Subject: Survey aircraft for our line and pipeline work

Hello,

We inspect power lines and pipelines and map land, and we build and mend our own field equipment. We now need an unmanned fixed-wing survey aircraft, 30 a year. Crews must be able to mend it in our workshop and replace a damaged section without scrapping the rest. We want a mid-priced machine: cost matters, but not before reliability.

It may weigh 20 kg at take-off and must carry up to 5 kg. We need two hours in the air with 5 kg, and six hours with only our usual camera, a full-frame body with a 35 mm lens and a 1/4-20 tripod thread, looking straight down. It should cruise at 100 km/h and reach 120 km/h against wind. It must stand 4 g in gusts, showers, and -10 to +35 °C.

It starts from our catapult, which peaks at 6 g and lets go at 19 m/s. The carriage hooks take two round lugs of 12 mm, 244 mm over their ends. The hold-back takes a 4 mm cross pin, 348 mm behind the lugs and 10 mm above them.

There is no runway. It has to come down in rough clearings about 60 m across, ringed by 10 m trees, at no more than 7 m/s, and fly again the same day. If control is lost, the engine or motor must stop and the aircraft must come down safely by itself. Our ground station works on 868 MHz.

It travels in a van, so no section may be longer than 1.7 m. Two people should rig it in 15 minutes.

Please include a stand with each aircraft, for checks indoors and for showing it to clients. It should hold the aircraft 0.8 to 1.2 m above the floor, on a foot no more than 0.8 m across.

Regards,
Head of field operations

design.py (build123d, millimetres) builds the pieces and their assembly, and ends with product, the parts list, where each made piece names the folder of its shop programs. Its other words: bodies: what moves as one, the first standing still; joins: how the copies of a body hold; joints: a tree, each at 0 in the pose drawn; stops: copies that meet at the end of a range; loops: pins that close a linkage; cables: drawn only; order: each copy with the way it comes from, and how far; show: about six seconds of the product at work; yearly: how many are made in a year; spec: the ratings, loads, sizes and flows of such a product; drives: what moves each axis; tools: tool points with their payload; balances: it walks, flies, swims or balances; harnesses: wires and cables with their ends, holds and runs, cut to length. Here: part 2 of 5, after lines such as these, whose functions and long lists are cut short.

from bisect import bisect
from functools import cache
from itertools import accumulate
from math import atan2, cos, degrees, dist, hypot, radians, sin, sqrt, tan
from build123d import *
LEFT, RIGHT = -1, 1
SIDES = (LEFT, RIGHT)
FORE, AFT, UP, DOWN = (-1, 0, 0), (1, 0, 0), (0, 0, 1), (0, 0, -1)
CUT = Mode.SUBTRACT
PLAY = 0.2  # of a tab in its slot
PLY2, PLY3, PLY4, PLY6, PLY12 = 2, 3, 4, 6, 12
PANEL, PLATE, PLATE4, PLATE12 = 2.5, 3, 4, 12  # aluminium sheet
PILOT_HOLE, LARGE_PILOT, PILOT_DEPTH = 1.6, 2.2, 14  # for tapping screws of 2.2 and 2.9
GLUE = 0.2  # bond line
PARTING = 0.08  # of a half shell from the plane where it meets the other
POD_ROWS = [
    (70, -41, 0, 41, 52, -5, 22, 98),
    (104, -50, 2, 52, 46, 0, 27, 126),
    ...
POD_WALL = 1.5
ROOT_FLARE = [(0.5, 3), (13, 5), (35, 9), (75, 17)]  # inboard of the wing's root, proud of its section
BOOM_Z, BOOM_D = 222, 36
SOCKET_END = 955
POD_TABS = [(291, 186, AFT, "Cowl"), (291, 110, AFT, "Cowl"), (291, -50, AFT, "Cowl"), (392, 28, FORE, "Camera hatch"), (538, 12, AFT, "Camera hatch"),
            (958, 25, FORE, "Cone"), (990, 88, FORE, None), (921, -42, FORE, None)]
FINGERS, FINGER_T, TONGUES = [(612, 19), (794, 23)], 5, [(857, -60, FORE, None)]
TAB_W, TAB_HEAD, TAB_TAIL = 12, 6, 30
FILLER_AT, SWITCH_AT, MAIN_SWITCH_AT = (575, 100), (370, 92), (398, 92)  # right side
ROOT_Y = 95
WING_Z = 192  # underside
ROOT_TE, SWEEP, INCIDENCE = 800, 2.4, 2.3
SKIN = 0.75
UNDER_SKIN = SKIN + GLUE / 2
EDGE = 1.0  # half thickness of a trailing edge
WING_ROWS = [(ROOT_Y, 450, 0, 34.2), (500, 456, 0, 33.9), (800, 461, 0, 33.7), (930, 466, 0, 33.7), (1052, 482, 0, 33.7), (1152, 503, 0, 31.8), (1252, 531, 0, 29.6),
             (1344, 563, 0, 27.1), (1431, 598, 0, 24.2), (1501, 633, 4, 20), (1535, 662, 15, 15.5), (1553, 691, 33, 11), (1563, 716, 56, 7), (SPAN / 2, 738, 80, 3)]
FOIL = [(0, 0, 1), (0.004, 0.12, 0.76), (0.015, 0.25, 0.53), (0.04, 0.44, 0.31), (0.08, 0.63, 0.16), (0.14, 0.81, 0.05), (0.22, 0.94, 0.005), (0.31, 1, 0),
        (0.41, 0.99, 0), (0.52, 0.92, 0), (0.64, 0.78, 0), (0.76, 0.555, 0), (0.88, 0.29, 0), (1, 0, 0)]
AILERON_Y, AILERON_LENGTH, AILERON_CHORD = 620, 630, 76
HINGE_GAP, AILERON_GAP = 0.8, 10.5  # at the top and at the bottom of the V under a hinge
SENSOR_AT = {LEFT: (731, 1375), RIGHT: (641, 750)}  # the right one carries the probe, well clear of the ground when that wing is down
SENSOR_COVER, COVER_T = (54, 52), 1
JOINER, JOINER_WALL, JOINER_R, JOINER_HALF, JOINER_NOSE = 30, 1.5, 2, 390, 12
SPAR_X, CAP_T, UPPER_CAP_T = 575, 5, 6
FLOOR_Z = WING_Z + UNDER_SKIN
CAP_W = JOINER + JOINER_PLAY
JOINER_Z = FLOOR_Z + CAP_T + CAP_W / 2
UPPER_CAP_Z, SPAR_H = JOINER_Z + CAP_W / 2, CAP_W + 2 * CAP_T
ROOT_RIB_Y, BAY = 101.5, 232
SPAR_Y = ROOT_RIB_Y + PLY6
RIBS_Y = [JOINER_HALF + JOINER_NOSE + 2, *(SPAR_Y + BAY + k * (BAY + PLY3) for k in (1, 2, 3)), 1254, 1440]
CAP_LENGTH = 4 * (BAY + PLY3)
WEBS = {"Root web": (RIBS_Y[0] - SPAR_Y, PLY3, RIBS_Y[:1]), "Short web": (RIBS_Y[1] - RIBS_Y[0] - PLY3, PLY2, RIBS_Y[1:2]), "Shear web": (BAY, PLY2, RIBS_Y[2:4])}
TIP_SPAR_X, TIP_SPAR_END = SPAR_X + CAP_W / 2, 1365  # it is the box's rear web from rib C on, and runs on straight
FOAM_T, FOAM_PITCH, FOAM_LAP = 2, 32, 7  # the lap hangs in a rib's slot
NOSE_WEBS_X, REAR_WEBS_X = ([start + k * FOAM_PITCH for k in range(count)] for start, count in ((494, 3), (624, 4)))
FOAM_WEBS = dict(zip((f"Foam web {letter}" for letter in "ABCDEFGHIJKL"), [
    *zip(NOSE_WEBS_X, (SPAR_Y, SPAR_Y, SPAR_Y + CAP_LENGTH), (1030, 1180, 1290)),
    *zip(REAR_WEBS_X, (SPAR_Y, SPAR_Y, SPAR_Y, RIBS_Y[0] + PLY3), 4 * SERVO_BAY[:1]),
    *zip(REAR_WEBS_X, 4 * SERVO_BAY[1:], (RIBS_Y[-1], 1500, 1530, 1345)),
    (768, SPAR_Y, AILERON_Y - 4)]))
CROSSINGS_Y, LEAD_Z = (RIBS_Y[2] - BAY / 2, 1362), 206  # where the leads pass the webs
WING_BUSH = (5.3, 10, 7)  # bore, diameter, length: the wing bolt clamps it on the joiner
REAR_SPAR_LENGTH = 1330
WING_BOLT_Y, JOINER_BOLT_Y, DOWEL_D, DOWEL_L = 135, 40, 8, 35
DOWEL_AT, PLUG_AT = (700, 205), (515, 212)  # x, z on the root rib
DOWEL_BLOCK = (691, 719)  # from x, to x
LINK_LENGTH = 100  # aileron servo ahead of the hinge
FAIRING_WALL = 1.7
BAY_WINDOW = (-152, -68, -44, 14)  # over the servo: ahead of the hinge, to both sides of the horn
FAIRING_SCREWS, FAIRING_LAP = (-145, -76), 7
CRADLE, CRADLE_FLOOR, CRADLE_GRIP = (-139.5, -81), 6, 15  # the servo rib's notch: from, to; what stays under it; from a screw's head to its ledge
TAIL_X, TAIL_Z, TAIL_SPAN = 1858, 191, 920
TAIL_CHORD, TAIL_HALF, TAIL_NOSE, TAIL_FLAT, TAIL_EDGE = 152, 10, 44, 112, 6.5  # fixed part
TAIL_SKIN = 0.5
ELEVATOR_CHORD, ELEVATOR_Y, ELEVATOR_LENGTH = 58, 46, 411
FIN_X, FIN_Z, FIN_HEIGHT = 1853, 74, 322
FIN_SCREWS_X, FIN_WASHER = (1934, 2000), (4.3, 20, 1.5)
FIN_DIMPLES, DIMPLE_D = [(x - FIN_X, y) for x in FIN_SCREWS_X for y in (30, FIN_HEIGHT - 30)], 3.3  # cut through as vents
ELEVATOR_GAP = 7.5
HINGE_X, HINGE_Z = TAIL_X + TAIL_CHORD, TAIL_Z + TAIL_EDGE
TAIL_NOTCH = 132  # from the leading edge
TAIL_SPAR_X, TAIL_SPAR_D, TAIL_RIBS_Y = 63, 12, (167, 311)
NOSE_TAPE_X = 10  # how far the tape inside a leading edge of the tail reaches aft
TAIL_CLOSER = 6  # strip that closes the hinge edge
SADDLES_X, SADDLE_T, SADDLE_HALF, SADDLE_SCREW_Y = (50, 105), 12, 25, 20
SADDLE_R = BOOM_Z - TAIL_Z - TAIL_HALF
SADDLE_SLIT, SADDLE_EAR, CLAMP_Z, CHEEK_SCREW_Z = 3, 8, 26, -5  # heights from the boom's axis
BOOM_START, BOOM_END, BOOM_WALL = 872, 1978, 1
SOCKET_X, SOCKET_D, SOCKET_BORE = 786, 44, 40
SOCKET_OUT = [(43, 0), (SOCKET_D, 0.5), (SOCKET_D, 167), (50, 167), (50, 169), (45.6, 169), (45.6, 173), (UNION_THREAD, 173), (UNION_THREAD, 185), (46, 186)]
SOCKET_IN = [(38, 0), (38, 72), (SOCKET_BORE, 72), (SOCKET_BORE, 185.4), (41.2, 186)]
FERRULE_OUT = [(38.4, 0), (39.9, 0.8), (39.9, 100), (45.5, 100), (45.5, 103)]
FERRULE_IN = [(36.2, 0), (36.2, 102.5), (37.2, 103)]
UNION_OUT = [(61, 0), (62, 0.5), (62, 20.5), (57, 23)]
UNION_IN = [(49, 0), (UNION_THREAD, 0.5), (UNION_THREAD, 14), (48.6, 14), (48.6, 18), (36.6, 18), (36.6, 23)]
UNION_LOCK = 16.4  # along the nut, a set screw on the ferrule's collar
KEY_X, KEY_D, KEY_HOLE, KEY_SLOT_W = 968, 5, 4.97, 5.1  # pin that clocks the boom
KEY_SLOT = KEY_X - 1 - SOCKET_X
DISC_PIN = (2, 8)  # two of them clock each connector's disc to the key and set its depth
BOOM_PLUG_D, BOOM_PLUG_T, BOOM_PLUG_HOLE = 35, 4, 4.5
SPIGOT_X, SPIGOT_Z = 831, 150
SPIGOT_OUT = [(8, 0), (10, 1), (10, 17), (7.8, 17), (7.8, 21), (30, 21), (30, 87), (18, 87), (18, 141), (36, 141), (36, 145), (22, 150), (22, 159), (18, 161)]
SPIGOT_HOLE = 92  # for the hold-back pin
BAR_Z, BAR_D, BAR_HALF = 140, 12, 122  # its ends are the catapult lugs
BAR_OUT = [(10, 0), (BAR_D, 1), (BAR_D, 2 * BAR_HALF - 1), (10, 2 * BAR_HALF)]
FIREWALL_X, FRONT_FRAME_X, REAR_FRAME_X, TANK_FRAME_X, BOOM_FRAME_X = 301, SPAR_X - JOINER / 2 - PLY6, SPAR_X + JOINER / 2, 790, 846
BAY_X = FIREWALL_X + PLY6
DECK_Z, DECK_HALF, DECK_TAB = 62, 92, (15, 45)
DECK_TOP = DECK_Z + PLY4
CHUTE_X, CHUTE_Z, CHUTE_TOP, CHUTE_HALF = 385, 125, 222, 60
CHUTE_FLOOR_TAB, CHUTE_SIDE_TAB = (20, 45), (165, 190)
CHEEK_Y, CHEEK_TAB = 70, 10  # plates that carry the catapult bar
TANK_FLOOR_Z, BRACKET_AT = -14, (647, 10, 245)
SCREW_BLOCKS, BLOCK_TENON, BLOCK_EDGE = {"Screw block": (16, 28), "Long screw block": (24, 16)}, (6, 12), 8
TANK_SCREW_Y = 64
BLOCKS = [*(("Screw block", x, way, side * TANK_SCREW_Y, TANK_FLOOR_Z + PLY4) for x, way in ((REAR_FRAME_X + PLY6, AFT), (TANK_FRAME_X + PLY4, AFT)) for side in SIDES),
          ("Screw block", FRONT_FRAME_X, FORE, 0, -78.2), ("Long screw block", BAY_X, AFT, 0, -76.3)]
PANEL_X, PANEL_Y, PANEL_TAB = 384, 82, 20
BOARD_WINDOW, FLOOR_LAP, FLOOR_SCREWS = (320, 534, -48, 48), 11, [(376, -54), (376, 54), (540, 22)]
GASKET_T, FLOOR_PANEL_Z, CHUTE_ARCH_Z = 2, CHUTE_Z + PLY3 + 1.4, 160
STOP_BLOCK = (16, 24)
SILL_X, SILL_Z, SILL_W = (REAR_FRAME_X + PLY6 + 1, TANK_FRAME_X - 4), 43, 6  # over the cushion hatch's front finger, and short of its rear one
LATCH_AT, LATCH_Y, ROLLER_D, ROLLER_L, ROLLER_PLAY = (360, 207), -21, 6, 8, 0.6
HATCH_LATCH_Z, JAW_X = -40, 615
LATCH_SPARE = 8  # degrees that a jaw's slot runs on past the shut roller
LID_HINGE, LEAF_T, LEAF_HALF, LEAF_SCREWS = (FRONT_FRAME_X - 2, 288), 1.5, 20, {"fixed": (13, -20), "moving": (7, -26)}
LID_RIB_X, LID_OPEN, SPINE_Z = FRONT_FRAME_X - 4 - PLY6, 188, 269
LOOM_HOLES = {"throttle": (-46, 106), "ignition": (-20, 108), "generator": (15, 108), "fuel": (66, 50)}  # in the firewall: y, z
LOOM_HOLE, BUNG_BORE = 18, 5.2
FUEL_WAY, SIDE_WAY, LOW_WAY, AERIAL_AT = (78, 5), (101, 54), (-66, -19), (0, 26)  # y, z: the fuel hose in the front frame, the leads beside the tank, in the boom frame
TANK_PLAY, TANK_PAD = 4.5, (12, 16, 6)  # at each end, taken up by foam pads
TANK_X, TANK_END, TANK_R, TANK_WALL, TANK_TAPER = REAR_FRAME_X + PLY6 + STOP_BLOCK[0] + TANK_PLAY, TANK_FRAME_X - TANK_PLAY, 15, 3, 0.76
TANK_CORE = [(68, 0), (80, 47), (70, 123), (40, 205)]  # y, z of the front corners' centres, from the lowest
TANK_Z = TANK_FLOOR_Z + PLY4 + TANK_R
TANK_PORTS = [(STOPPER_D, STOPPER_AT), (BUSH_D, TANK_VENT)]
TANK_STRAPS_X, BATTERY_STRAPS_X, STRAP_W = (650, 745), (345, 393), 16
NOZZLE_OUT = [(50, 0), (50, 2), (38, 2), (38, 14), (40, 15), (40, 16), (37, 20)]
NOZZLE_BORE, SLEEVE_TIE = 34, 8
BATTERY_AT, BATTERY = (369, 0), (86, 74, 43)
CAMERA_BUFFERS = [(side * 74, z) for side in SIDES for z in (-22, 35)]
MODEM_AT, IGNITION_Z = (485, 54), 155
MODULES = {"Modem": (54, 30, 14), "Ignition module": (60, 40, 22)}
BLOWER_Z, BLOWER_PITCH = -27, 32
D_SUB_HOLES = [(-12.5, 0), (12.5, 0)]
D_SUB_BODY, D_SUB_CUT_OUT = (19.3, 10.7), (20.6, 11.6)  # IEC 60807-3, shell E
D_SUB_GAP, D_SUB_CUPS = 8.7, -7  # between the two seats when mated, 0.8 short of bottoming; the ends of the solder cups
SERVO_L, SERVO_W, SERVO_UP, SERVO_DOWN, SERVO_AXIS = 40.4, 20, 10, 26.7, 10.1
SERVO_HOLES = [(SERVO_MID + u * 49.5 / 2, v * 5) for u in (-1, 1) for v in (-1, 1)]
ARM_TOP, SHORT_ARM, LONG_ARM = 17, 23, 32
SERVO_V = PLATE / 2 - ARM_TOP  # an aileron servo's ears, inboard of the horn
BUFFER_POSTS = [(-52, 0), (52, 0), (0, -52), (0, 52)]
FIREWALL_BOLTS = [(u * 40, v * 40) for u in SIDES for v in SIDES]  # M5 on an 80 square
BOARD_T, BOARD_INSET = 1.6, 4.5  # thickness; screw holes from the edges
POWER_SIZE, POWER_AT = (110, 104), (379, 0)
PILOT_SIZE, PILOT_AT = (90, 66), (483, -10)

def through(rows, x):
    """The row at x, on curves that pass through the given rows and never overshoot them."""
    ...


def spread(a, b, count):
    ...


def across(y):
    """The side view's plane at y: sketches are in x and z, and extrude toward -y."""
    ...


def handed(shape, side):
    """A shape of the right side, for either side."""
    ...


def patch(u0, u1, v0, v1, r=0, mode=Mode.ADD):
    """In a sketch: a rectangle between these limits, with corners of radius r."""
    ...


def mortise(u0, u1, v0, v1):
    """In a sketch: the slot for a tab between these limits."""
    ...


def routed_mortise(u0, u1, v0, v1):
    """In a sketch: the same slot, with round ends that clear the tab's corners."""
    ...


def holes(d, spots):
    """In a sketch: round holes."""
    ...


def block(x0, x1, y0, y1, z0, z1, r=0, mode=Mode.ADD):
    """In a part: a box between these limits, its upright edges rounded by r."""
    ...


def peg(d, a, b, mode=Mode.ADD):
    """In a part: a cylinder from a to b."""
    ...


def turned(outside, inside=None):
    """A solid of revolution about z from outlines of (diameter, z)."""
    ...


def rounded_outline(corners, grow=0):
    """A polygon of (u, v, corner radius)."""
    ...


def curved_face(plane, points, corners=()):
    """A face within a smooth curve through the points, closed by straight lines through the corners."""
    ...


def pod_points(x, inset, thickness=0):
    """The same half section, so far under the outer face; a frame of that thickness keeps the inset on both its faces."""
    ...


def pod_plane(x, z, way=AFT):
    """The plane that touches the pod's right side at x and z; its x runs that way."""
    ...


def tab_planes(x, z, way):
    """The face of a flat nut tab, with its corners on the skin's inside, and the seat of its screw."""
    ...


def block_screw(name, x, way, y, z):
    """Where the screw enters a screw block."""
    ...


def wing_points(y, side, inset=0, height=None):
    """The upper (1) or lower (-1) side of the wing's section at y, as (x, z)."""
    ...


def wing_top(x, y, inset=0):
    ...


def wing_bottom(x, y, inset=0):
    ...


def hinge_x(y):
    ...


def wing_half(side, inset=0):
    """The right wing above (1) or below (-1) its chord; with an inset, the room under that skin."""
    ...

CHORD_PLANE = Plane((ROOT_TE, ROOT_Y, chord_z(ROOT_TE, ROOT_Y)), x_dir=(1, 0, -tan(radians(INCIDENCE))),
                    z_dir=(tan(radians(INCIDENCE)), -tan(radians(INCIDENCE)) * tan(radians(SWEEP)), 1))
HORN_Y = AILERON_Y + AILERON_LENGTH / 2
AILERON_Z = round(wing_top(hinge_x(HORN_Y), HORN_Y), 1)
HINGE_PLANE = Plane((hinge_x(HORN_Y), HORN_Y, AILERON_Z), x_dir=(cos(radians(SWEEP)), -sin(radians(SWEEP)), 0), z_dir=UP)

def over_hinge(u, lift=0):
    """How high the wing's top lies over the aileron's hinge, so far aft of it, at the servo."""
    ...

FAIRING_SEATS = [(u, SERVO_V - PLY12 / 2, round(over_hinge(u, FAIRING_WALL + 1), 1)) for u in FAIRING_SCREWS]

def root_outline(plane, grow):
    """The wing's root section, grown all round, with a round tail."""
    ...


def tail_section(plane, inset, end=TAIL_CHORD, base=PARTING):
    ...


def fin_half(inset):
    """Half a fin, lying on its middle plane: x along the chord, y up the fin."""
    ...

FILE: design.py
# ================================================================ frames and decks

def frame_face(x, thickness, bond=0.15):
    """The pod's inside at a frame, notched where nut tabs pass."""
    half = [p for p in pod_points(x + thickness / 2, POD_WALL + bond, thickness) if p[0] > 3]
    with BuildSketch() as face:
        with BuildLine():
            Spline(half + [(-y, z) for y, z in half[::-1]], periodic=True)
        make_face()
        for tab_x, z, way, _ in POD_TABS + TONGUES:
            if -TAB_HEAD < (x + thickness / 2 - tab_x) * way[0] < TAB_TAIL + thickness:
                spot = tab_planes(tab_x, z, way)[0].from_local_coords((abs(x + thickness / 2 - tab_x), 0))
                with Locations(*[(side * (spot.Y + 10), spot.Z) for side in SIDES]):
                    SlotCenterToCenter(20, 16, mode=CUT)
    return face.sketch


def bay_mortises():
    """In a sketch: the slots for the equipment deck and the parachute's floor."""
    for side in SIDES:
        routed_mortise(side * DECK_TAB[0], side * DECK_TAB[1], DECK_Z, DECK_TOP)
        routed_mortise(side * CHUTE_FLOOR_TAB[0], side * CHUTE_FLOOR_TAB[1], CHUTE_Z, CHUTE_Z + PLY3)


def block_mortises(x, cut=routed_mortise):
    """In a sketch: the slots for the screw blocks on the face at x."""
    for _, face, _, y, z in BLOCKS:
        if face == x:
            cut(y - PLY12 / 2, y + PLY12 / 2, *(z + v for v in BLOCK_TENON))


def module_holes(name, u=0, v=0):
    return [(u + end * (MODULES[name][0] / 2 + 4), v) for end in (-1, 1)]


def servo_window(u, v, turn, screw, r=0):
    """In a sketch: the window and screw holes for a servo whose output lies at u, v; a routed window has corners of radius r."""
    with Locations(Location((u, v), turn)):
        patch(SERVO_AXIS + 0.25, SERVO_AXIS - SERVO_L - 0.25, -SERVO_W / 2 - 0.25 - r, SERVO_W / 2 + 0.25 + r, r, CUT)
        holes(screw, SERVO_HOLES)


def roller_slot(centre, shut, sweep):
    """In a sketch: the track of a latch roller. It runs round the servo's axis, so that no pull on the jaw turns the servo."""
    SlotArc(Edge.make_circle(SHORT_ARM, Plane(centre), shut - LATCH_SPARE, shut + sweep), ROLLER_D + ROLLER_PLAY, mode=CUT)


def make_firewall():
    with BuildPart() as frame:
        with BuildSketch():
            add(frame_face(FIREWALL_X, PLY6))
            bay_mortises()
            routed_mortise(LATCH_Y - PLY6, LATCH_Y, 185, 205)
            block_mortises(BAY_X)
            holes(5.5, FIREWALL_BOLTS)
            holes(14, BUFFER_POSTS)
            holes(3.4, module_holes("Ignition module", 0, IGNITION_Z))
            holes(LOOM_HOLE, LOOM_HOLES.values())
        extrude(amount=PLY6)
    return frame.part


def main_frame_face(x):
    with BuildSketch() as face:
        add(frame_face(x, PLY6))
        holes(5.5, [(side * JOINER_BOLT_Y, JOINER_Z) for side in SIDES])
        for side in SIDES:
            routed_mortise(side * CHEEK_Y, side * (CHEEK_Y + PLY6), BAR_Z - CHEEK_TAB, BAR_Z + CHEEK_TAB)
    return face.sketch


def leaf_holes(leaf):
    y, drop = LEAF_SCREWS[leaf]
    return [(side * y, LID_HINGE[1] + drop) for side in SIDES]


def make_front_frame():
    with BuildPart() as frame:
        with BuildSketch():
            add(main_frame_face(FRONT_FRAME_X))
            bay_mortises()
            for side in SIDES:
                routed_mortise(side * CHUTE_HALF, side * (CHUTE_HALF + PLY3), *CHUTE_SIDE_TAB)
            block_mortises(FRONT_FRAME_X)
            patch(-72, 72, 74, 116, 12, CUT)
            patch(-52, 52, -48, 50, 25, CUT)
            holes(4.5, CAMERA_BUFFERS)
            holes(12, [FUEL_WAY])
            holes(PILOT_HOLE, leaf_holes("fixed"))
            holes(6, leaf_holes("moving"))
        extrude(amount=PLY6)
    return frame.part


def make_rear_frame():
    with BuildPart() as frame:
        with BuildSketch():
            add(main_frame_face(REAR_FRAME_X))
            add(rounded_outline([(-54, 10, 8), (54, 10, 8), (76, 40, 15), (76, 96, 30), (42, 184, 12), (-42, 184, 12), (-76, 96, 30), (-76, 40, 15)]), mode=CUT)
            servo_window(0, HATCH_LATCH_Z, 180, PILOT_HOLE, 3.5)
            with Locations(*[(side * (SIDE_WAY[0] + 9), SIDE_WAY[1]) for side in SIDES]):
                SlotCenterToCenter(18, 8, mode=CUT)
            block_mortises(REAR_FRAME_X + PLY6)
            routed_mortise(BRACKET_AT[1] - 8, BRACKET_AT[1] + 8, BRACKET_AT[2], BRACKET_AT[2] + PLY4)
        extrude(amount=PLY6)
    return frame.part


def make_tank_frame():
    with BuildPart() as frame:
        with BuildSketch():
            add(frame_face(TANK_FRAME_X, PLY4))
            patch(-110, 110, -100, TANK_FLOOR_Z + PLY4, mode=CUT)
            block_mortises(TANK_FRAME_X + PLY4, mortise)
            add(rounded_outline([(-42, 14, 15), (42, 14, 15), (42, 95, 30), (0, 165, 18), (-42, 95, 30)]), mode=CUT)
            for side in SIDES:  # clear of the cushion hatch's fingers
                patch(side * 76, side * 120, -30, 58, 10, CUT)
            holes(SOCKET_D + PLAY, [(0, BOOM_Z)])
        extrude(amount=PLY4)
    return frame.part


BLOWER_SCREWS = [(u * BLOWER_PITCH / 2, v * BLOWER_PITCH / 2) for u in SIDES for v in SIDES]


def make_boom_frame():
    with BuildPart() as frame:
        with BuildSketch():
            add(frame_face(BOOM_FRAME_X, PLY6, GLUE))
            holes(SOCKET_D + PLAY, [(0, BOOM_Z)])
            holes(10.5, [(0, SPIGOT_Z)])
            holes(NOZZLE_BORE + 1, [(0, BLOWER_Z)])
            holes(PILOT_HOLE, [(u, BLOWER_Z + v) for u, v in BLOWER_SCREWS])
            holes(6.5, [AERIAL_AT])
            holes(12, [LOW_WAY])
            holes(58, [(side * 39, 50) for side in SIDES])
        extrude(amount=PLY6)
    return frame.part


def make_socket_ring():
    with BuildPart() as ring:
        with BuildSketch():
            Circle(through(POD_ROWS, SOCKET_END - 2)[5] - POD_WALL - GLUE / 2)
            holes(SOCKET_D + PLAY, [(0, 0)])
        extrude(amount=PLY6)
    return ring.part


def make_hatch_sill():
    """The tail's load presses the skin's free edge over the cushion hatch; this longeron keeps it straight."""
    skin = [(x, min(pod_plane(x, z).origin.Y for z in (SILL_Z, SILL_Z + PLY6)) - POD_WALL - GLUE / 2) for x in spread(*SILL_X, 9)]
    with BuildPart() as sill:
        with BuildSketch():
            with BuildLine():
                outer, inner = Spline(skin), Spline([(x, y - SILL_W) for x, y in skin])
                Line(outer @ 0, inner @ 0)
                Line(outer @ 1, inner @ 1)
            make_face()
        extrude(amount=PLY6, dir=UP)
    return sill.part


def board_holes(size, centre=(0, 0)):
    return [(centre[0] + u * (size[0] / 2 - BOARD_INSET), centre[1] + v * (size[1] / 2 - BOARD_INSET)) for u in SIDES for v in SIDES]


STANDOFFS = board_holes(POWER_SIZE, POWER_AT) + board_holes(PILOT_SIZE, PILOT_AT)
BATTERY_WIRE, CAMERA_WIRE = (338, -70), (422, 65)


def make_deck():
    with BuildPart() as deck:
        with BuildSketch():
            patch(BAY_X, FRONT_FRAME_X, -DECK_HALF, DECK_HALF)
            for side in SIDES:
                patch(FIREWALL_X, FRONT_FRAME_X + PLY6, side * DECK_TAB[0], side * DECK_TAB[1])
            for x in BATTERY_STRAPS_X:
                for side in SIDES:
                    patch(x - STRAP_W / 2 - 1, x + STRAP_W / 2 + 1, side * BATTERY[1] / 2, side * (BATTERY[1] / 2 + 4), mode=CUT)
            holes(3.4, STANDOFFS)
            holes(20, [BATTERY_WIRE, CAMERA_WIRE])
            holes(3.4, module_holes("Modem", *MODEM_AT))
            patch(PILOT_AT[0] - 31, PILOT_AT[0] + 31, PILOT_AT[1] - 28, PILOT_AT[1] + 28, 12, CUT)
            patch(362, 530, -80, -56, 10, CUT)
            mortise(PANEL_X - PANEL_TAB, PANEL_X + PANEL_TAB, PANEL_Y, PANEL_Y + PANEL + GLUE)
        extrude(amount=PLY4)
    return deck.part


def make_switch_plate():
    front, rear, top = SWITCH_AT[0] - 11, MAIN_SWITCH_AT[0] + 16, SWITCH_AT[1] + 15
    with BuildPart() as plate:
        with BuildSketch():
            add(rounded_outline([(front, DECK_TOP, 0), (rear, DECK_TOP, 0), (rear, top, 8), (front, top, 8)]))
            patch(PANEL_X - PANEL_TAB, PANEL_X + PANEL_TAB, DECK_Z, DECK_TOP)
            holes(6.2, [SWITCH_AT])
            holes(20, [MAIN_SWITCH_AT])
        extrude(amount=PANEL)
    return plate.part


def make_stop_block():
    """It takes the push of the tank or the battery at launch and landing."""
    with BuildPart() as stop:
        block(PLAY / 2, STOP_BLOCK[0] - PLAY / 2, 0, STOP_BLOCK[1], 0, PLY12)
    return stop.part


def make_screw_block(name):
    length, high = SCREW_BLOCKS[name]
    with BuildPart() as piece:
        with BuildSketch():
            patch(0, length, 0, high)
            patch(-PLY4, 0, *BLOCK_TENON)
        extrude(amount=PLY12)
        peg(LARGE_PILOT, (length - BLOCK_EDGE, 0, PLY12 / 2), (length - BLOCK_EDGE, PILOT_DEPTH, PLY12 / 2), CUT)
    return piece.part


def make_tank_pad():
    with BuildPart() as pad:
        with BuildSketch():
            RectangleRounded(*TANK_PAD[:2], 1)
        extrude(amount=TANK_PAD[2])
    return pad.part


def make_firewall_bung():
    """It is slit with a knife, closed round its lead and pressed in"""
    return make_ring(BUNG_BORE, LOOM_HOLE + 1, PLY6)


def make_cushion_nozzle():
    return turned(NOZZLE_OUT, [(NOZZLE_BORE, 0), (NOZZLE_BORE, NOZZLE_OUT[-1][1])])


def make_chute_floor():
    with BuildPart() as floor:
        with BuildSketch():
            patch(BAY_X, FRONT_FRAME_X, -CHUTE_HALF - PLY3, CHUTE_HALF + PLY3)
            for side in SIDES:
                patch(FIREWALL_X, FRONT_FRAME_X + PLY6, side * CHUTE_FLOOR_TAB[0], side * CHUTE_FLOOR_TAB[1])
            patch(*BOARD_WINDOW, 5, CUT)
            holes(4, FLOOR_SCREWS)
            holes(5, [(FRONT_FRAME_X - 4.5, side * 54) for side in SIDES])  # drains, behind the boards
        extrude(amount=PLY3)
    return floor.part


def floor_panel_face():
    with BuildSketch() as face:
        patch(*(limit + way * FLOOR_LAP for limit, way in zip(BOARD_WINDOW, 2 * SIDES)), 6)
        holes(3.4, FLOOR_SCREWS)
    return face.sketch


def make_floor_panel():
    """It roofs both boards against rain, and draws out aft under the chute wall's arch."""
    with BuildPart() as panel:
        extrude(floor_panel_face(), amount=PLY2)
    return panel.part


def make_floor_gasket():
    with BuildPart() as gasket:
        with BuildSketch():
            add(floor_panel_face())
            patch(*BOARD_WINDOW, 5, CUT)
        extrude(amount=GASKET_T)
    return gasket.part


def make_chute_side():
    with BuildPart() as wall:
        with BuildSketch():
            patch(CHUTE_X + PLY3, FRONT_FRAME_X, CHUTE_Z + PLY3, CHUTE_TOP)
            patch(CHUTE_X, FRONT_FRAME_X + PLY6, *CHUTE_SIDE_TAB)
        extrude(amount=PLY3)
    return wall.part


def make_chute_wall():
    with BuildPart() as wall:
        with BuildSketch():
            Polygon((-76, CHUTE_Z + PLY3), (76, CHUTE_Z + PLY3), (69, 198), (63, CHUTE_TOP), (-63, CHUTE_TOP), (-69, 198), align=None)
            for side in SIDES:
                mortise(side * CHUTE_HALF, side * (CHUTE_HALF + PLY3), *CHUTE_SIDE_TAB)
            mortise(LATCH_Y - PLY6, LATCH_Y, 185, 205)
            patch(-CHUTE_HALF, CHUTE_HALF, CHUTE_Z - 30, CHUTE_ARCH_Z, 20, CUT)
        extrude(amount=PLY3)
    return wall.part


def make_latch_plate():
    with BuildPart() as plate:
        with BuildSketch():
            Polygon((BAY_X, 180), (342, 163), (CHUTE_X, 163), (CHUTE_X, 228), (342, 228), (BAY_X, 210), align=None)
            patch(FIREWALL_X, CHUTE_X + PLY3, 185, 205)
            servo_window(*LATCH_AT, 90, PILOT_HOLE)
        extrude(amount=PLY6)
    return plate.part


def make_bar_cheek():
    with BuildPart() as cheek:
        with BuildSketch():
            Rectangle(JOINER, 44)
            Rectangle(JOINER + 2 * PLY6, 2 * CHEEK_TAB)
            holes(BAR_D + PLAY, [(0, 0)])
        extrude(amount=PLY6)
    return cheek.part


def make_tank_floor():
    """Four screws hold it. With the latch roller off, it comes down through the cushion hatch's opening with the tank strapped on."""
    screws = [tuple(block_screw(*row))[:2] for row in BLOCKS[:4]]
    front, rear, half = REAR_FRAME_X + PLY6 + 1, screws[-1][0] + 9, TANK_SCREW_Y + 9
    with BuildPart() as floor:
        with BuildSketch():
            edge = [(front, half, 3), (front + 20, half, 6), (front + 44, 48, 6), (rear - 44, 48, 6), (rear - 20, half, 6), (rear, half, 3)]
            add(rounded_outline([(x, -y, r) for x, y, r in edge] + edge[::-1]))
            patch(front - 10, TANK_X, -22, 42, 5, CUT)  # clear of the latch's servo
            holes(3.2, screws)
            holes(50, [(x, 0) for x in (658, 745)])
        extrude(amount=PLY4)
    return floor.part


def make_loom_bracket():
    """It keeps the tail's loom off the tank."""
    x, y, _ = BRACKET_AT
    with BuildPart() as bracket:
        with BuildSketch():
            add(rounded_outline([(REAR_FRAME_X + PLY6, y - 14, 0), (x + 9, y - 9, 4), (x + 9, y + 9, 4), (REAR_FRAME_X + PLY6, y + 14, 0)]))
            patch(REAR_FRAME_X, REAR_FRAME_X + PLY6, y - 8, y + 8)
        extrude(amount=PLY4)
    return bracket.part


def make_hatch_jaw():
    """It stands in the cushion hatch and hangs on the latch roller."""
    with BuildPart() as jaw:
        with BuildSketch():
            add(frame_face(JAW_X, PLY4))
            patch(-44, 44, -100, HATCH_LATCH_Z - 10, mode=Mode.INTERSECT)
            roller_slot((0, HATCH_LATCH_Z), 270, 85)
        extrude(amount=PLY4)
    return jaw.part


def connector_seat(u, v):
    """In a sketch: the cut-out and screw holes of a 9-pin D-sub, 25 apart."""
    with Locations((u, v)):
        RectangleRounded(*D_SUB_CUT_OUT, 2.5, mode=CUT)
    holes(2.2, [(u + du, v) for du, _ in D_SUB_HOLES])


def root_holes(square):
    """In a sketch: what passes from a wing into the pod."""
    with Locations((SPAR_X, JOINER_Z)):
        Rectangle(square, square, mode=CUT)
    holes(DOWEL_D + PLAY, [DOWEL_AT])
    connector_seat(*PLUG_AT)
    patch(608, 678, 202, 220, 8, CUT)


def make_stub_rib():
    with BuildPart() as rib:
        with BuildSketch():
            add(root_outline(Plane.XY, ROOT_FLARE[0][1] - POD_WALL - 1))
            patch(760, 820, 180, 240, mode=CUT)
            root_holes(JOINER + GLUE)
        extrude(amount=PLY6)
    return rib.part


def make_lid_rib():
    with BuildPart() as rib:
        with BuildSketch():
            add(frame_face(LID_RIB_X, PLY6, GLUE))
            patch(-LEAF_HALF - 1, LEAF_HALF + 1, 250, 300, mode=Mode.INTERSECT)
            mortise(-PLATE / 2, PLATE / 2, SPINE_Z, 290)
            holes(PILOT_HOLE, leaf_holes("moving"))
            holes(6, leaf_holes("fixed"))
        extrude(amount=PLY6)
    return rib.part


def make_lid_spine():
    """It stiffens the lid, keeps the pilot chute's spring down, and ends in the jaw that the latch roller holds down."""
    x, z = LATCH_AT
    back = [(u, through(POD_ROWS, u)[6] - POD_WALL - 1.5 * GLUE) for u in spread(x - 6, LID_RIB_X + PLY6 - 1, 12)]
    with BuildPart() as spine:
        with BuildSketch():
            add(curved_face(Plane.XY, back, [(back[-1][0], SPINE_Z), (440, SPINE_Z), (400, 261), (x + 16, 240), (x + 16, z + 12), (x - 6, z + 12)]))
            roller_slot(LATCH_AT, 90, 40)
        extrude(amount=PLATE)
    return spine.part


# ================================================================ fuel tank

def tank_body(radius, drop=0):
    """The tank's shape with corners of that radius; drop lowers its bottom."""
    corners = [(y, z - drop * (z == 0)) for y, z in TANK_CORE]
    with BuildPart() as body:
        for x, size in ((TANK_R, 1), (TANK_END - TANK_X - TANK_R, TANK_TAPER)):
            with BuildSketch(Plane.YZ.offset(x)):
                Polygon([(y * size, (z + drop) * size - drop) for y, z in corners + [(-y, z) for y, z in corners[::-1]]], align=None)
        loft(ruled=True)
        offset(amount=radius)
    return body.part


def make_tank():
    with BuildPart() as tank:
        add(tank_body(TANK_R))
        add(tank_body(TANK_R - TANK_WALL), mode=CUT)
        for d, (y, z) in TANK_PORTS:
            peg(d, (-1, y, z - TANK_Z), (6, y, z - TANK_Z), CUT)
    return tank.part


# ================================================================ wings

def wing_cuts(face, side):
    """What is routed from an upper (1) or lower (-1) skin, drawn on the right wing's chord plane."""
    on_chord = lambda *point: tuple(CHORD_PLANE.to_local_coords(point))[:2]
    with BuildSketch() as cuts:
        with Locations(Location(on_chord(*HINGE_PLANE.origin), -SWEEP)):
            patch(0, AILERON_CHORD + 12, -AILERON_LENGTH / 2 - 2, AILERON_LENGTH / 2 + 2, 2)
            if face > 0:
                patch(*BAY_WINDOW, 5)
        if face > 0:
            with Locations(on_chord(SPAR_X, WING_BOLT_Y, UPPER_CAP_Z + UPPER_CAP_T)):
                Circle(6)
        else:
            with Locations(on_chord(*SENSOR_AT[side], WING_Z)):
                RectangleRounded(*(size - (12 if side == LEFT else 32) for size in SENSOR_COVER), 4)
    return cuts.sketch


@cache
def wing_moulding(face):
    """A skin of the right wing as it leaves the mould."""
    with BuildPart() as skin:
        add(wing_half(face))
        add(wing_half(face, SKIN), mode=CUT)
    return skin.part


def make_wing_skin(face, side):
    with BuildPart() as right:
        add(wing_moulding(face))
        split(bisect_by=Plane((0, ROOT_Y, 0), z_dir=(0, 1, 0)))
        extrude(CHORD_PLANE * wing_cuts(face, side), amount=50, both=True, mode=CUT)
        split(bisect_by=CHORD_PLANE.offset(face * PARTING), keep=Keep.TOP if face > 0 else Keep.BOTTOM)
    with BuildPart() as skin:
        add(handed(CHORD_PLANE.to_local_coords(right.part), side))
    return skin.part


def nose_points(y, inset):
    """Round the wing's nose at y, as far as its seam tape reaches."""
    return wing_points(y, 1, inset)[3::-1] + wing_points(y, -1, inset)[1:4]


def rib_face(y, end):
    """The wing's inside at y, from just behind its nose tape to end."""
    upper, lower = (wing_points(y, face, UNDER_SKIN) for face in (1, -1))
    with BuildSketch() as face:
        with BuildLine():
            add([Edge.make_spline([Vector(p) for p in line[:-1]], parameters=list(range(len(FOIL) - 1))) for line in (upper, lower)])
            Line(upper[-2], lower[-2])
        make_face()
        patch(nose_points(y, UNDER_SKIN)[0][0] + 1, end, 180, 250, mode=Mode.INTERSECT)
    return face.sketch


def make_root_rib():
    with BuildPart() as rib:
        with BuildSketch():
            add(rib_face(SPAR_Y, 750))
            root_holes(CAP_W)
        extrude(amount=PLY6)
    return rib.part


def make_dowel_block():
    """Behind the root rib it holds the tail of the dowel, which takes the wing's torque."""
    with BuildPart() as piece:
        with BuildSketch():
            add(rib_face(SPAR_Y, DOWEL_BLOCK[1]))
            patch(*DOWEL_BLOCK, 180, 250, mode=Mode.INTERSECT)
            holes(DOWEL_D + PLAY, [DOWEL_AT])
        extrude(amount=PLY12)
    return piece.part


def rib_outline(k):
    """With notches for the spar's caps, slots for the foam webs, and holes between these for the leads."""
    y = RIBS_Y[k]
    with BuildSketch() as outline:
        add(rib_face(y + PLY3, hinge_x(y) - PLY4 - GLUE / 2))
        if y < SPAR_Y + CAP_LENGTH:
            mortise(SPAR_X - CAP_W / 2, SPAR_X + CAP_W / 2, WING_Z - 2, FLOOR_Z + CAP_T)
            mortise(SPAR_X - CAP_W / 2, SPAR_X + CAP_W / 2, UPPER_CAP_Z, 250)
        for x, start, end in FOAM_WEBS.values():
            if start < y < end:
                mortise(x, x + FOAM_T, wing_top(x, y) - FOAM_LAP, 250)
        for web in NOSE_WEBS_X[1:2] + REAR_WEBS_X:
            x = web - (FOAM_PITCH - FOAM_T) / 2
            if x > through(WING_ROWS, y)[0] + 35:
                top = wing_top(x, y, UNDER_SKIN)
                holes(min(20, round(top - FLOOR_Z - 12)), [(x, (top + FLOOR_Z) / 2)])
    return outline.sketch


def make_rib(k):
    with BuildPart() as rib:
        with BuildSketch():
            add(rib_outline(k))
            if RIBS_Y[2] < RIBS_Y[k] < TIP_SPAR_END:  # it butts on the tip spar, which stays whole
                patch(400, TIP_SPAR_X + PLY4, 180, 250, mode=CUT)
        extrude(amount=PLY3)
    return rib.part


def make_nose_rib():
    """It shuts the spar's box, ahead of rib D."""
    with BuildPart() as rib:
        with BuildSketch():
            add(rib_outline(3))
            patch(400, TIP_SPAR_X, 180, 250, mode=Mode.INTERSECT)
        extrude(amount=PLY3)
    return rib.part


def make_spar_cap(upper):
    with BuildPart() as cap:
        block(-CAP_W / 2, CAP_W / 2, 0, CAP_LENGTH, 0, UPPER_CAP_T if upper else CAP_T)
        if upper:
            peg(WING_BUSH[1] + GLUE, (0, WING_BOLT_Y - SPAR_Y, 0), (0, WING_BOLT_Y - SPAR_Y, UPPER_CAP_T), CUT)
    return cap.part


def make_web(name):
    length, thickness, _ = WEBS[name]
    with BuildPart() as web:
        with BuildSketch():
            Rectangle(length - PLAY, SPAR_H - PLAY)
            if length == BAY:  # for the leads
                holes(14, [(0, 0)])
        extrude(amount=thickness)
    return web.part


def between_skins(x, thickness, start, end):
    """The outline, in y and z, of a web that stands from skin to skin."""
    stations = spread(start + PLAY / 2, end - PLAY / 2, 14)
    top, bottom = ([(y, inner(skin(x + u, y, UNDER_SKIN) for u in (0, thickness))) for y in stations] for inner, skin in ((min, wing_top), (max, wing_bottom)))
    with BuildSketch() as outline:
        with BuildLine():
            Spline(top)
            Line(top[-1], bottom[-1])
            Spline(bottom)
            Line(bottom[0], top[0])
        make_face()
    return outline.sketch


def make_tip_spar():
    with BuildPart() as spar:
        extrude(between_skins(TIP_SPAR_X, PLY4, RIBS_Y[2] + PLY3, TIP_SPAR_END), amount=PLY4, dir=UP)
    return spar.part


def make_foam_web(name):
    x, start, end = FOAM_WEBS[name]
    with BuildPart() as web:
        with BuildSketch():
            add(between_skins(x, FOAM_T, start, end))
            for y in RIBS_Y:
                if start < y < end:
                    mortise(y, y + PLY3, WING_Z, wing_top(x, y) - FOAM_LAP)
            for y in CROSSINGS_Y:
                if start < y < end and NOSE_WEBS_X[0] < x < REAR_WEBS_X[-1]:
                    with Locations((y, LEAD_Z + 2)):
                        SlotOverall(50, 16, mode=CUT)
        extrude(amount=FOAM_T)
    return web.part


def make_rear_spar():
    top = [(u, wing_top(hinge_x(SPAR_Y + u), SPAR_Y + u, UNDER_SKIN)) for u in spread(0, REAR_SPAR_LENGTH, 20)]
    with BuildPart() as spar:
        with BuildSketch():
            add(curved_face(Plane.XY, top, [(REAR_SPAR_LENGTH, FLOOR_Z), (0, FLOOR_Z)]))
        extrude(amount=PLY4)
    return spar.part


def cradle_outline(grow):
    """What the servo plate takes of the servo rib: a deep middle between two ledges. Sizes run aft from the aileron's hinge, and up from it."""
    (front, rear), floor = (z - CRADLE_GRIP for _, _, z in FAIRING_SEATS), FLOOR_Z + CRADLE_FLOOR - AILERON_Z
    with BuildSketch() as outline:
        patch(CRADLE[0] - grow, CRADLE[1] + grow, floor - 3 * grow, 40)
        patch(BAY_WINDOW[0] + 1 - grow, CRADLE[0], front, 40)
        patch(CRADLE[1], BAY_WINDOW[1] - 1 + grow, rear, 40)
    return outline.sketch


def make_servo_rib():
    """It runs from the tip spar to the rear spar, bonded to both skins, and takes the aileron servo's thrust."""
    front = (TIP_SPAR_X + PLY4 - hinge_x(HORN_Y + SERVO_V - PLY12)) / cos(radians(SWEEP))
    top = [(u, over_hinge(u, -SKIN - GLUE)) for u in spread(front, -PLY4, 12)]
    with BuildPart() as rib:
        with BuildSketch():
            add(curved_face(Plane.XY, top, [(u, FLOOR_Z - AILERON_Z) for u in (-PLY4, front)]))
            add(cradle_outline(PLAY / 2), mode=CUT)
            holes(12, [(front + 9, LEAD_Z - 2 - AILERON_Z)])
            holes(14, [(u, LEAD_Z - AILERON_Z) for u in (-55, -35)])
        extrude(amount=PLY12, dir=UP)
        for u, _, z in FAIRING_SEATS:
            peg(LARGE_PILOT, (u, z - CRADLE_GRIP, PLY12 / 2), (u, z - CRADLE_GRIP - PILOT_DEPTH, PLY12 / 2), CUT)
    return rib.part


def make_servo_plate():
    """It is screwed down into the servo rib, and lifts out with the servo and the fairing."""
    ends = (BAY_WINDOW[1], BAY_WINDOW[0])
    with BuildPart() as plate:
        with BuildSketch():
            add(curved_face(Plane.XY, [(u, over_hinge(u, GLUE / 2)) for u in spread(*ends, 7)], [(u, -30) for u in ends[::-1]]))
            add(cradle_outline(0), mode=Mode.INTERSECT)
            servo_window(-LINK_LENGTH, 0, 0, PILOT_HOLE)
        extrude(amount=PLY12)
        for u in FAIRING_SCREWS:
            peg(3.2, (u, -40, PLY12 / 2), (u, 40, PLY12 / 2), CUT)
    return plate.part


def make_servo_fairing(side):
    """A plate that follows the wing's top, with a hood over the servo's arm."""
    u0, u1, v0, v1 = (limit + way * FAIRING_LAP for limit, way in zip(BAY_WINDOW, 2 * SIDES))
    skin = lambda lift: [(u, over_hinge(u, lift)) for u in spread(u0 - 5, u1 + 5, 9)]
    under = lambda lift: Solid.extrude(curved_face(across(v0), skin(lift), [(u1 + 5, -30), (u0 - 5, -30)]), (0, v1 - v0, 0))
    with BuildPart() as right:
        add(under(GLUE + FAIRING_WALL))
        for wall, mode in ((0, Mode.ADD), (FAIRING_WALL, CUT)):
            for u, half, high in ((2 * wall - 39, 6.5, 7.5), (-20, 14.5, 24.5), (0, 15.5, 28.5), (32 + wall, 14.5, 25.5)):
                with BuildSketch(Plane((u - LINK_LENGTH, 4, 16), x_dir=DOWN, z_dir=AFT)):
                    Ellipse(high - wall, half - wall)
            loft(mode=mode)
        for u, v, z in FAIRING_SEATS:
            peg(8, (u, v, 0), (u, v, z))
            peg(3.2, (u, v, 0), (u, v, z), CUT)
        add(under(GLUE), mode=CUT)
        block(32 - LINK_LENGTH, u1 + 5, -10, v1, -40, 60, mode=CUT)  # clear of the pushrod
        block(u0, u1, v0 + 1, v1 - 1, -40, 60, 5, Mode.INTERSECT)
    with BuildPart() as fairing:
        add(handed(right.part, side))
    return fairing.part


def top_slope(section):
    return degrees(atan2(-section[-1][1], section[-1][0]))


AILERON_SECTION = [(HINGE_GAP, -0.2), (AILERON_GAP, WING_Z - AILERON_Z), (AILERON_CHORD, WING_Z - AILERON_Z), (AILERON_CHORD, WING_Z + 2 * EDGE - AILERON_Z)]
AILERON_SKIN = 0.5
AILERON_CORE = [(x, z - (AILERON_SKIN + GLUE / 2) * (k in (0, 3))) for k, (x, z) in enumerate(AILERON_SECTION)]
POCKETS = [(u, u + 20, side * 18, side * (AILERON_LENGTH / 2 - 8)) for u in (15, 38) for side in SIDES]
POCKET_FLOOR, POCKET_R = WING_Z + 2 - AILERON_Z, 8
HORN_FOOT = (15, 39, -16)  # from, to, down to


def make_aileron():
    with BuildPart() as aileron:
        with BuildSketch(Plane.XZ):
            Polygon(AILERON_CORE, align=None)
        extrude(amount=AILERON_LENGTH / 2, both=True)
        with BuildSketch(Plane.XY.offset(POCKET_FLOOR)):
            for pocket in POCKETS:
                patch(*pocket, POCKET_R)
        extrude(amount=20, mode=CUT)
        with BuildSketch(Plane.XY.offset(HORN_FOOT[2])):  # the horn's slot
            with Locations(((HORN_FOOT[0] + HORN_FOOT[1]) / 2, 0)):
                SlotCenterToCenter(HORN_FOOT[1] - HORN_FOOT[0], PLATE + PLAY)
        extrude(amount=20, mode=CUT)
    return aileron.part


def make_aileron_skin():
    """Sizes run down the aileron's top from its hinge."""
    slant = cos(radians(top_slope(AILERON_SECTION)))
    with BuildPart() as skin:
        with BuildSketch():
            patch(HINGE_GAP / slant + PLAY, AILERON_CHORD / slant, -AILERON_LENGTH / 2, AILERON_LENGTH / 2)
            mortise(HORN_FOOT[0], HORN_FOOT[1] + 2, -PLATE / 2, PLATE / 2)
        extrude(amount=AILERON_SKIN)
    return skin.part


def make_aileron_horn():
    start, end, foot = HORN_FOOT
    with BuildPart() as horn:
        with BuildSketch():
            add(rounded_outline([(start, foot + GLUE / 2, 0), (end, foot + GLUE / 2, 0), (end, -6, 0), (2, LONG_ARM + 8, 4), (-8, LONG_ARM + 1, 4), (start, 2, 0)]))
            holes(3, [(0, LONG_ARM)])
        extrude(amount=PLATE)
    return horn.part


def make_sensor_cover(side):
    with BuildPart() as cover:
        with BuildSketch():
            RectangleRounded(*SENSOR_COVER, 3)
            if side == RIGHT:  # for the air data probe
                holes(8, [(0, 0)])
        extrude(amount=COVER_T)
    return cover.part


def make_joiner():
    with BuildPart() as joiner:
        with BuildSketch(Plane.XZ):
            RectangleRounded(JOINER, JOINER, JOINER_R)
            offset(amount=-JOINER_WALL, mode=CUT)
        extrude(amount=JOINER_HALF, both=True)
        for side in SIDES:
            peg(5.5, (-JOINER, side * JOINER_BOLT_Y, 0), (JOINER, side * JOINER_BOLT_Y, 0), CUT)
            peg(5.5, (0, side * WING_BOLT_Y, 0), (0, side * WING_BOLT_Y, JOINER), CUT)
    return joiner.part


NUT_BLOCK, NUT_BLOCK_T = JOINER - 2 * JOINER_WALL - PLAY, 10

def make_joiner_nose():
    """It leads the joiner into the wing."""
    with BuildPart() as nose:
        with BuildSketch():
            RectangleRounded(JOINER, JOINER, JOINER_R + 1)
        extrude(amount=JOINER_NOSE, taper=10)
        block(-NUT_BLOCK / 2, NUT_BLOCK / 2, -NUT_BLOCK / 2, NUT_BLOCK / 2, -8, 0, 3)
        block(-10.5, 10.5, -10.5, 10.5, -8, JOINER_NOSE, 3, CUT)
    return nose.part


def make_joiner_spacer():
    """It fills the tube where a frame bolt clamps it."""
    with BuildPart() as spacer:
        block(-NUT_BLOCK / 2, NUT_BLOCK / 2, -NUT_BLOCK / 2, NUT_BLOCK / 2, 0, PLY12, 3)
        peg(5.5, (-JOINER, 0, PLY12 / 2), (JOINER, 0, PLY12 / 2), CUT)
    return spacer.part


def make_joiner_nut():
    with BuildPart() as nut:
        block(-NUT_BLOCK / 2, NUT_BLOCK / 2, -NUT_BLOCK / 2, NUT_BLOCK / 2, 0, NUT_BLOCK_T, 3)
        peg(5, (0, -JOINER, NUT_BLOCK_T / 2), (0, JOINER, NUT_BLOCK_T / 2), CUT)
    return nut.part


# ================================================================ boom and tail

SOCKET_DISC_X = SOCKET_X + SOCKET_IN[1][1] + 0.5
BOOM_DISC_X = SOCKET_DISC_X + PLY6 + D_SUB_GAP
SOCKET_PINS, BOOM_PINS = SOCKET_DISC_X + PLY6 / 2 - SOCKET_X, BOOM_DISC_X + PLY6 / 2 - BOOM_START  # along the socket and the boom
DISC_PIN_HOLE, DISC_PIN_DEPTH = DISC_PIN[0] + 0.05, 7


def pin_holes(along):
    """In a part: the holes for a disc's pins, in line with the key."""
    peg(DISC_PIN_HOLE, (-30, 0, along), (30, 0, along), CUT)


def make_boom_socket():
    with BuildPart() as socket:
        add(turned(SOCKET_OUT, SOCKET_IN))
        pin_holes(SOCKET_PINS)
        with BuildSketch(Plane.YZ):
            with Locations((0, KEY_SLOT + 5)):
                SlotCenterToCenter(10, KEY_SLOT_W, rotation=90)
        extrude(amount=30, mode=CUT)
    return socket.part


def make_boom_ferrule():
    with BuildPart() as ferrule:
        add(turned(FERRULE_OUT, FERRULE_IN))
        pin_holes(BOOM_PINS)
        peg(KEY_HOLE, (0, 0, KEY_X - BOOM_START), (30, 0, KEY_X - BOOM_START), CUT)
    return ferrule.part


def tube(d, wall, length):
    with BuildPart() as part:
        with BuildSketch():
            Circle(d / 2)
            Circle(d / 2 - wall, mode=CUT)
        extrude(amount=length)
    return part.part


def make_boom():
    with BuildPart() as boom:
        add(tube(BOOM_D, BOOM_WALL, BOOM_END - BOOM_START))
        pin_holes(BOOM_PINS)
        peg(KEY_D + PLAY, (0, 0, KEY_X - BOOM_START), (30, 0, KEY_X - BOOM_START), CUT)
        lock = TAIL_X + SADDLES_X[0] - BOOM_START  # the screws here keep the tail square
        peg(3 + PLAY, (CHEEK_SCREW_Z, -30, lock), (CHEEK_SCREW_Z, 30, lock), CUT)
    return boom.part


def make_union_nut():
    with BuildPart() as nut:
        add(turned(UNION_OUT, UNION_IN))
        peg(3, (0, 0, UNION_LOCK), (0, -40, UNION_LOCK), CUT)
    return nut.part


def make_boom_plug():
    """It shuts the boom's rear end and is the loom's grommet."""
    return make_ring(BOOM_PLUG_HOLE, BOOM_PLUG_D, BOOM_PLUG_T)


def make_connector_disc(bore):
    with BuildPart() as disc:
        with BuildSketch():
            Circle((bore - PLAY) / 2)
            connector_seat(0, 0)
        extrude(amount=PLY6)
        for end in SIDES:
            peg(DISC_PIN_HOLE, (0, end * bore / 2, PLY6 / 2), (0, end * (bore / 2 - DISC_PIN_DEPTH), PLY6 / 2), CUT)
    return disc.part


def make_launch_spigot():
    with BuildPart() as spigot:
        add(turned(SPIGOT_OUT))
        peg(4, (0, -20, SPIGOT_HOLE), (0, 20, SPIGOT_HOLE), CUT)
    return spigot.part


def make_catapult_bar():
    return turned(BAR_OUT)


def saddle_face():
    with BuildSketch() as face:
        Circle(SADDLE_R)
        patch(-SADDLE_HALF, SADDLE_HALF, -SADDLE_R, 0, 1)
        patch(-SADDLE_EAR, SADDLE_EAR, 0, CLAMP_Z + 5, 1)
        fillet([v for v in face.vertices() if abs(hypot(v.X, v.Y) - SADDLE_R) < 0.01 and v.Y > -1], 2)
    return face.sketch


SADDLE_THREAD, SADDLE_DRILL = 8, 11


def make_tail_saddle():
    mid = SADDLE_T / 2
    with BuildPart() as saddle:
        with BuildSketch():
            add(saddle_face())
            holes(BOOM_D + 0.05, [(0, 0)])
            patch(-SADDLE_SLIT / 2, SADDLE_SLIT / 2, 0, 40, mode=CUT)
        extrude(amount=SADDLE_T)
        peg(4.5, (0, CLAMP_Z, mid), (SADDLE_EAR, CLAMP_Z, mid), CUT)
        peg(4, (0, CLAMP_Z, mid), (-SADDLE_EAR, CLAMP_Z, mid), CUT)
        for side in SIDES:
            for d, depth in ((4, SADDLE_THREAD), (3.3, SADDLE_DRILL)):
                peg(d, (side * SADDLE_SCREW_Y, -SADDLE_R, mid), (side * SADDLE_SCREW_Y, depth - SADDLE_R, mid), CUT)
            peg(3, (0, CHEEK_SCREW_Z, mid), (side * SADDLE_HALF, CHEEK_SCREW_Z, mid), CUT)
    return saddle.part


def make_servo_cheek():
    """Sizes run aft and up from the elevator's hinge."""
    front, level = SADDLES_X[0] - TAIL_CHORD - 6, BOOM_Z + CHEEK_SCREW_Z - HINGE_Z
    with BuildPart() as cheek:
        with BuildSketch():
            add(rounded_outline([(front, level - 6, 4), (-15, 6, 3), (-15, -40, 4), (15, -40, 4), (15, level + 5, 8), (front, level + 5, 4)]))
            servo_window(0, 0, 90, 3)
            holes(3.4, [(x - TAIL_CHORD, level) for x in SADDLES_X])
        extrude(amount=PLATE)
    return cheek.part


TAIL_SCREWS = [(x, side * SADDLE_SCREW_Y) for side in SIDES for x in SADDLES_X]


def tail_cuts():
    with BuildSketch() as cuts:
        patch(TAIL_NOTCH, TAIL_CHORD + 10, -ELEVATOR_Y - 1, ELEVATOR_Y + 1, 4)
        with Locations(*TAIL_SCREWS):
            Circle(2.25)
    return cuts.sketch


def make_tailplane_skin():
    with BuildPart() as skin:
        extrude(tail_section(Plane.XZ, 0), amount=TAIL_SPAN / 2 - GLUE, both=True)
        extrude(tail_section(Plane.XZ, TAIL_SKIN), amount=TAIL_SPAN, both=True, mode=CUT)
        extrude(tail_cuts(), amount=20, mode=CUT)
    return skin.part


def tail_rib_face(end, start=NOSE_TAPE_X + 1):
    with BuildSketch() as face:
        add(tail_section(Plane.XY, TAIL_SKIN + GLUE / 2, base=-1))
        mirror(about=Plane.XZ)
        patch(start, end, -20, 20, mode=Mode.INTERSECT)
        holes(TAIL_SPAR_D + PLAY, [(TAIL_SPAR_X, 0)])
    return face.sketch


def make_tail_rib():
    with BuildPart() as rib:
        with BuildSketch():
            add(tail_rib_face(TAIL_CHORD - TAIL_CLOSER - GLUE / 2))
            patch(80, 125, -4.5, 4.5, 4, CUT)
        extrude(amount=PLY3)
    return rib.part


def make_tail_centre_rib():
    with BuildPart() as rib:
        extrude(tail_rib_face(TAIL_NOTCH), amount=PLY12, dir=UP)
        for x in SADDLES_X:
            peg(4.5, (x, -20, PLY12 / 2), (x, 20, PLY12 / 2), CUT)
    return rib.part


def make_tail_tip_rib():
    with BuildPart() as rib:
        with BuildSketch():
            add(tail_rib_face(TAIL_CHORD - 0.5, 3))
            holes(4, [(x - TAIL_X, 0) for x in FIN_SCREWS_X])
            patch(86, 130, -4.5, 4.5, 4, CUT)
            patch(24, 50, -4.5, 4.5, 4, CUT)
        extrude(amount=PLATE4)
    return rib.part


def make_tail_spar():
    return tube(TAIL_SPAR_D, 1, TAIL_SPAN - 1)


TAIL_BAY = TAIL_RIBS_Y[1] - TAIL_RIBS_Y[0] - PLY3


def make_tail_web():
    with BuildPart() as web:
        with BuildSketch():
            Rectangle(TAIL_BAY - PLAY, 2 * (TAIL_HALF - TAIL_SKIN) + GLUE / 2)  # the skins nip it
        extrude(amount=FOAM_T)
    return web.part


CLOSER_HALF, CLOSER_BEVEL, CLOSER_LENGTH = TAIL_EDGE - TAIL_SKIN - GLUE / 4, 1, TAIL_SPAN / 2 - PLATE4 - ELEVATOR_Y - 1
CLOSER_SECTION = [(u * TAIL_CLOSER / 2, v * (CLOSER_HALF + CLOSER_BEVEL * (u < 0))) for u, v in ((-1, -1), (1, -1), (1, 1), (-1, 1))]


def make_tail_closer():
    with BuildPart() as strip:
        with BuildSketch(Plane.XZ):
            Polygon(CLOSER_SECTION, align=None)
        extrude(amount=CLOSER_LENGTH / 2, both=True)
    return strip.part


ELEVATOR_SECTION = [(HINGE_GAP, 0), (ELEVATOR_GAP, 0.7 - 2 * TAIL_EDGE), (ELEVATOR_CHORD, -TAIL_EDGE - EDGE), (ELEVATOR_CHORD, EDGE - TAIL_EDGE)]
DRIVE_PIN_AT, DRIVE_PIN_DEPTH = (sqrt(SHORT_ARM ** 2 - TAIL_EDGE ** 2), -TAIL_EDGE), 19
DRIVE_BUSH = (3.1, 4, 18)  # bore, diameter, length


def make_elevator():
    with BuildPart() as elevator:
        with BuildSketch(Plane.XZ):
            Polygon(ELEVATOR_SECTION, align=None)
        extrude(amount=ELEVATOR_LENGTH / 2, both=True)
        x, z = DRIVE_PIN_AT
        for end in SIDES:  # either end takes the drive pin's bush
            peg(DRIVE_BUSH[1] + GLUE / 2, (x, end * ELEVATOR_LENGTH / 2, z), (x, end * (ELEVATOR_LENGTH / 2 - DRIVE_PIN_DEPTH), z), CUT)
    return elevator.part


def fin_holes(side=LEFT):
    return [(x - FIN_X, TAIL_Z - FIN_Z if side == LEFT else FIN_Z + FIN_HEIGHT - TAIL_Z) for x in FIN_SCREWS_X]


def make_fin_skin(side):
    """Both come from one mould; the right one stands on its head."""
    with BuildPart() as skin:
        add(fin_half(0))
        add(fin_half(TAIL_SKIN), mode=CUT)
        with BuildSketch():
            with Locations(*fin_holes(side)):
                Circle(2.25)
            with Locations(*FIN_DIMPLES):
                Circle(DIMPLE_D / 2)
        extrude(amount=10, mode=CUT)
    return skin.part


FIN_SPAR_W, FIN_SPAR_END = 8, 12  # its ends lie so far from the fin's


def make_fin_spar():
    (front, level), (rear, _) = fin_holes()
    with BuildPart() as spar:
        with BuildSketch():
            patch(front - FIN_SPAR_W / 2, front + FIN_SPAR_W / 2, FIN_SPAR_END, FIN_HEIGHT - FIN_SPAR_END)
            patch(front - 10, rear + 9, level - 10, level + 10, 4)
            holes(4.5, fin_holes())
        extrude(amount=PLY12)
    return spar.part
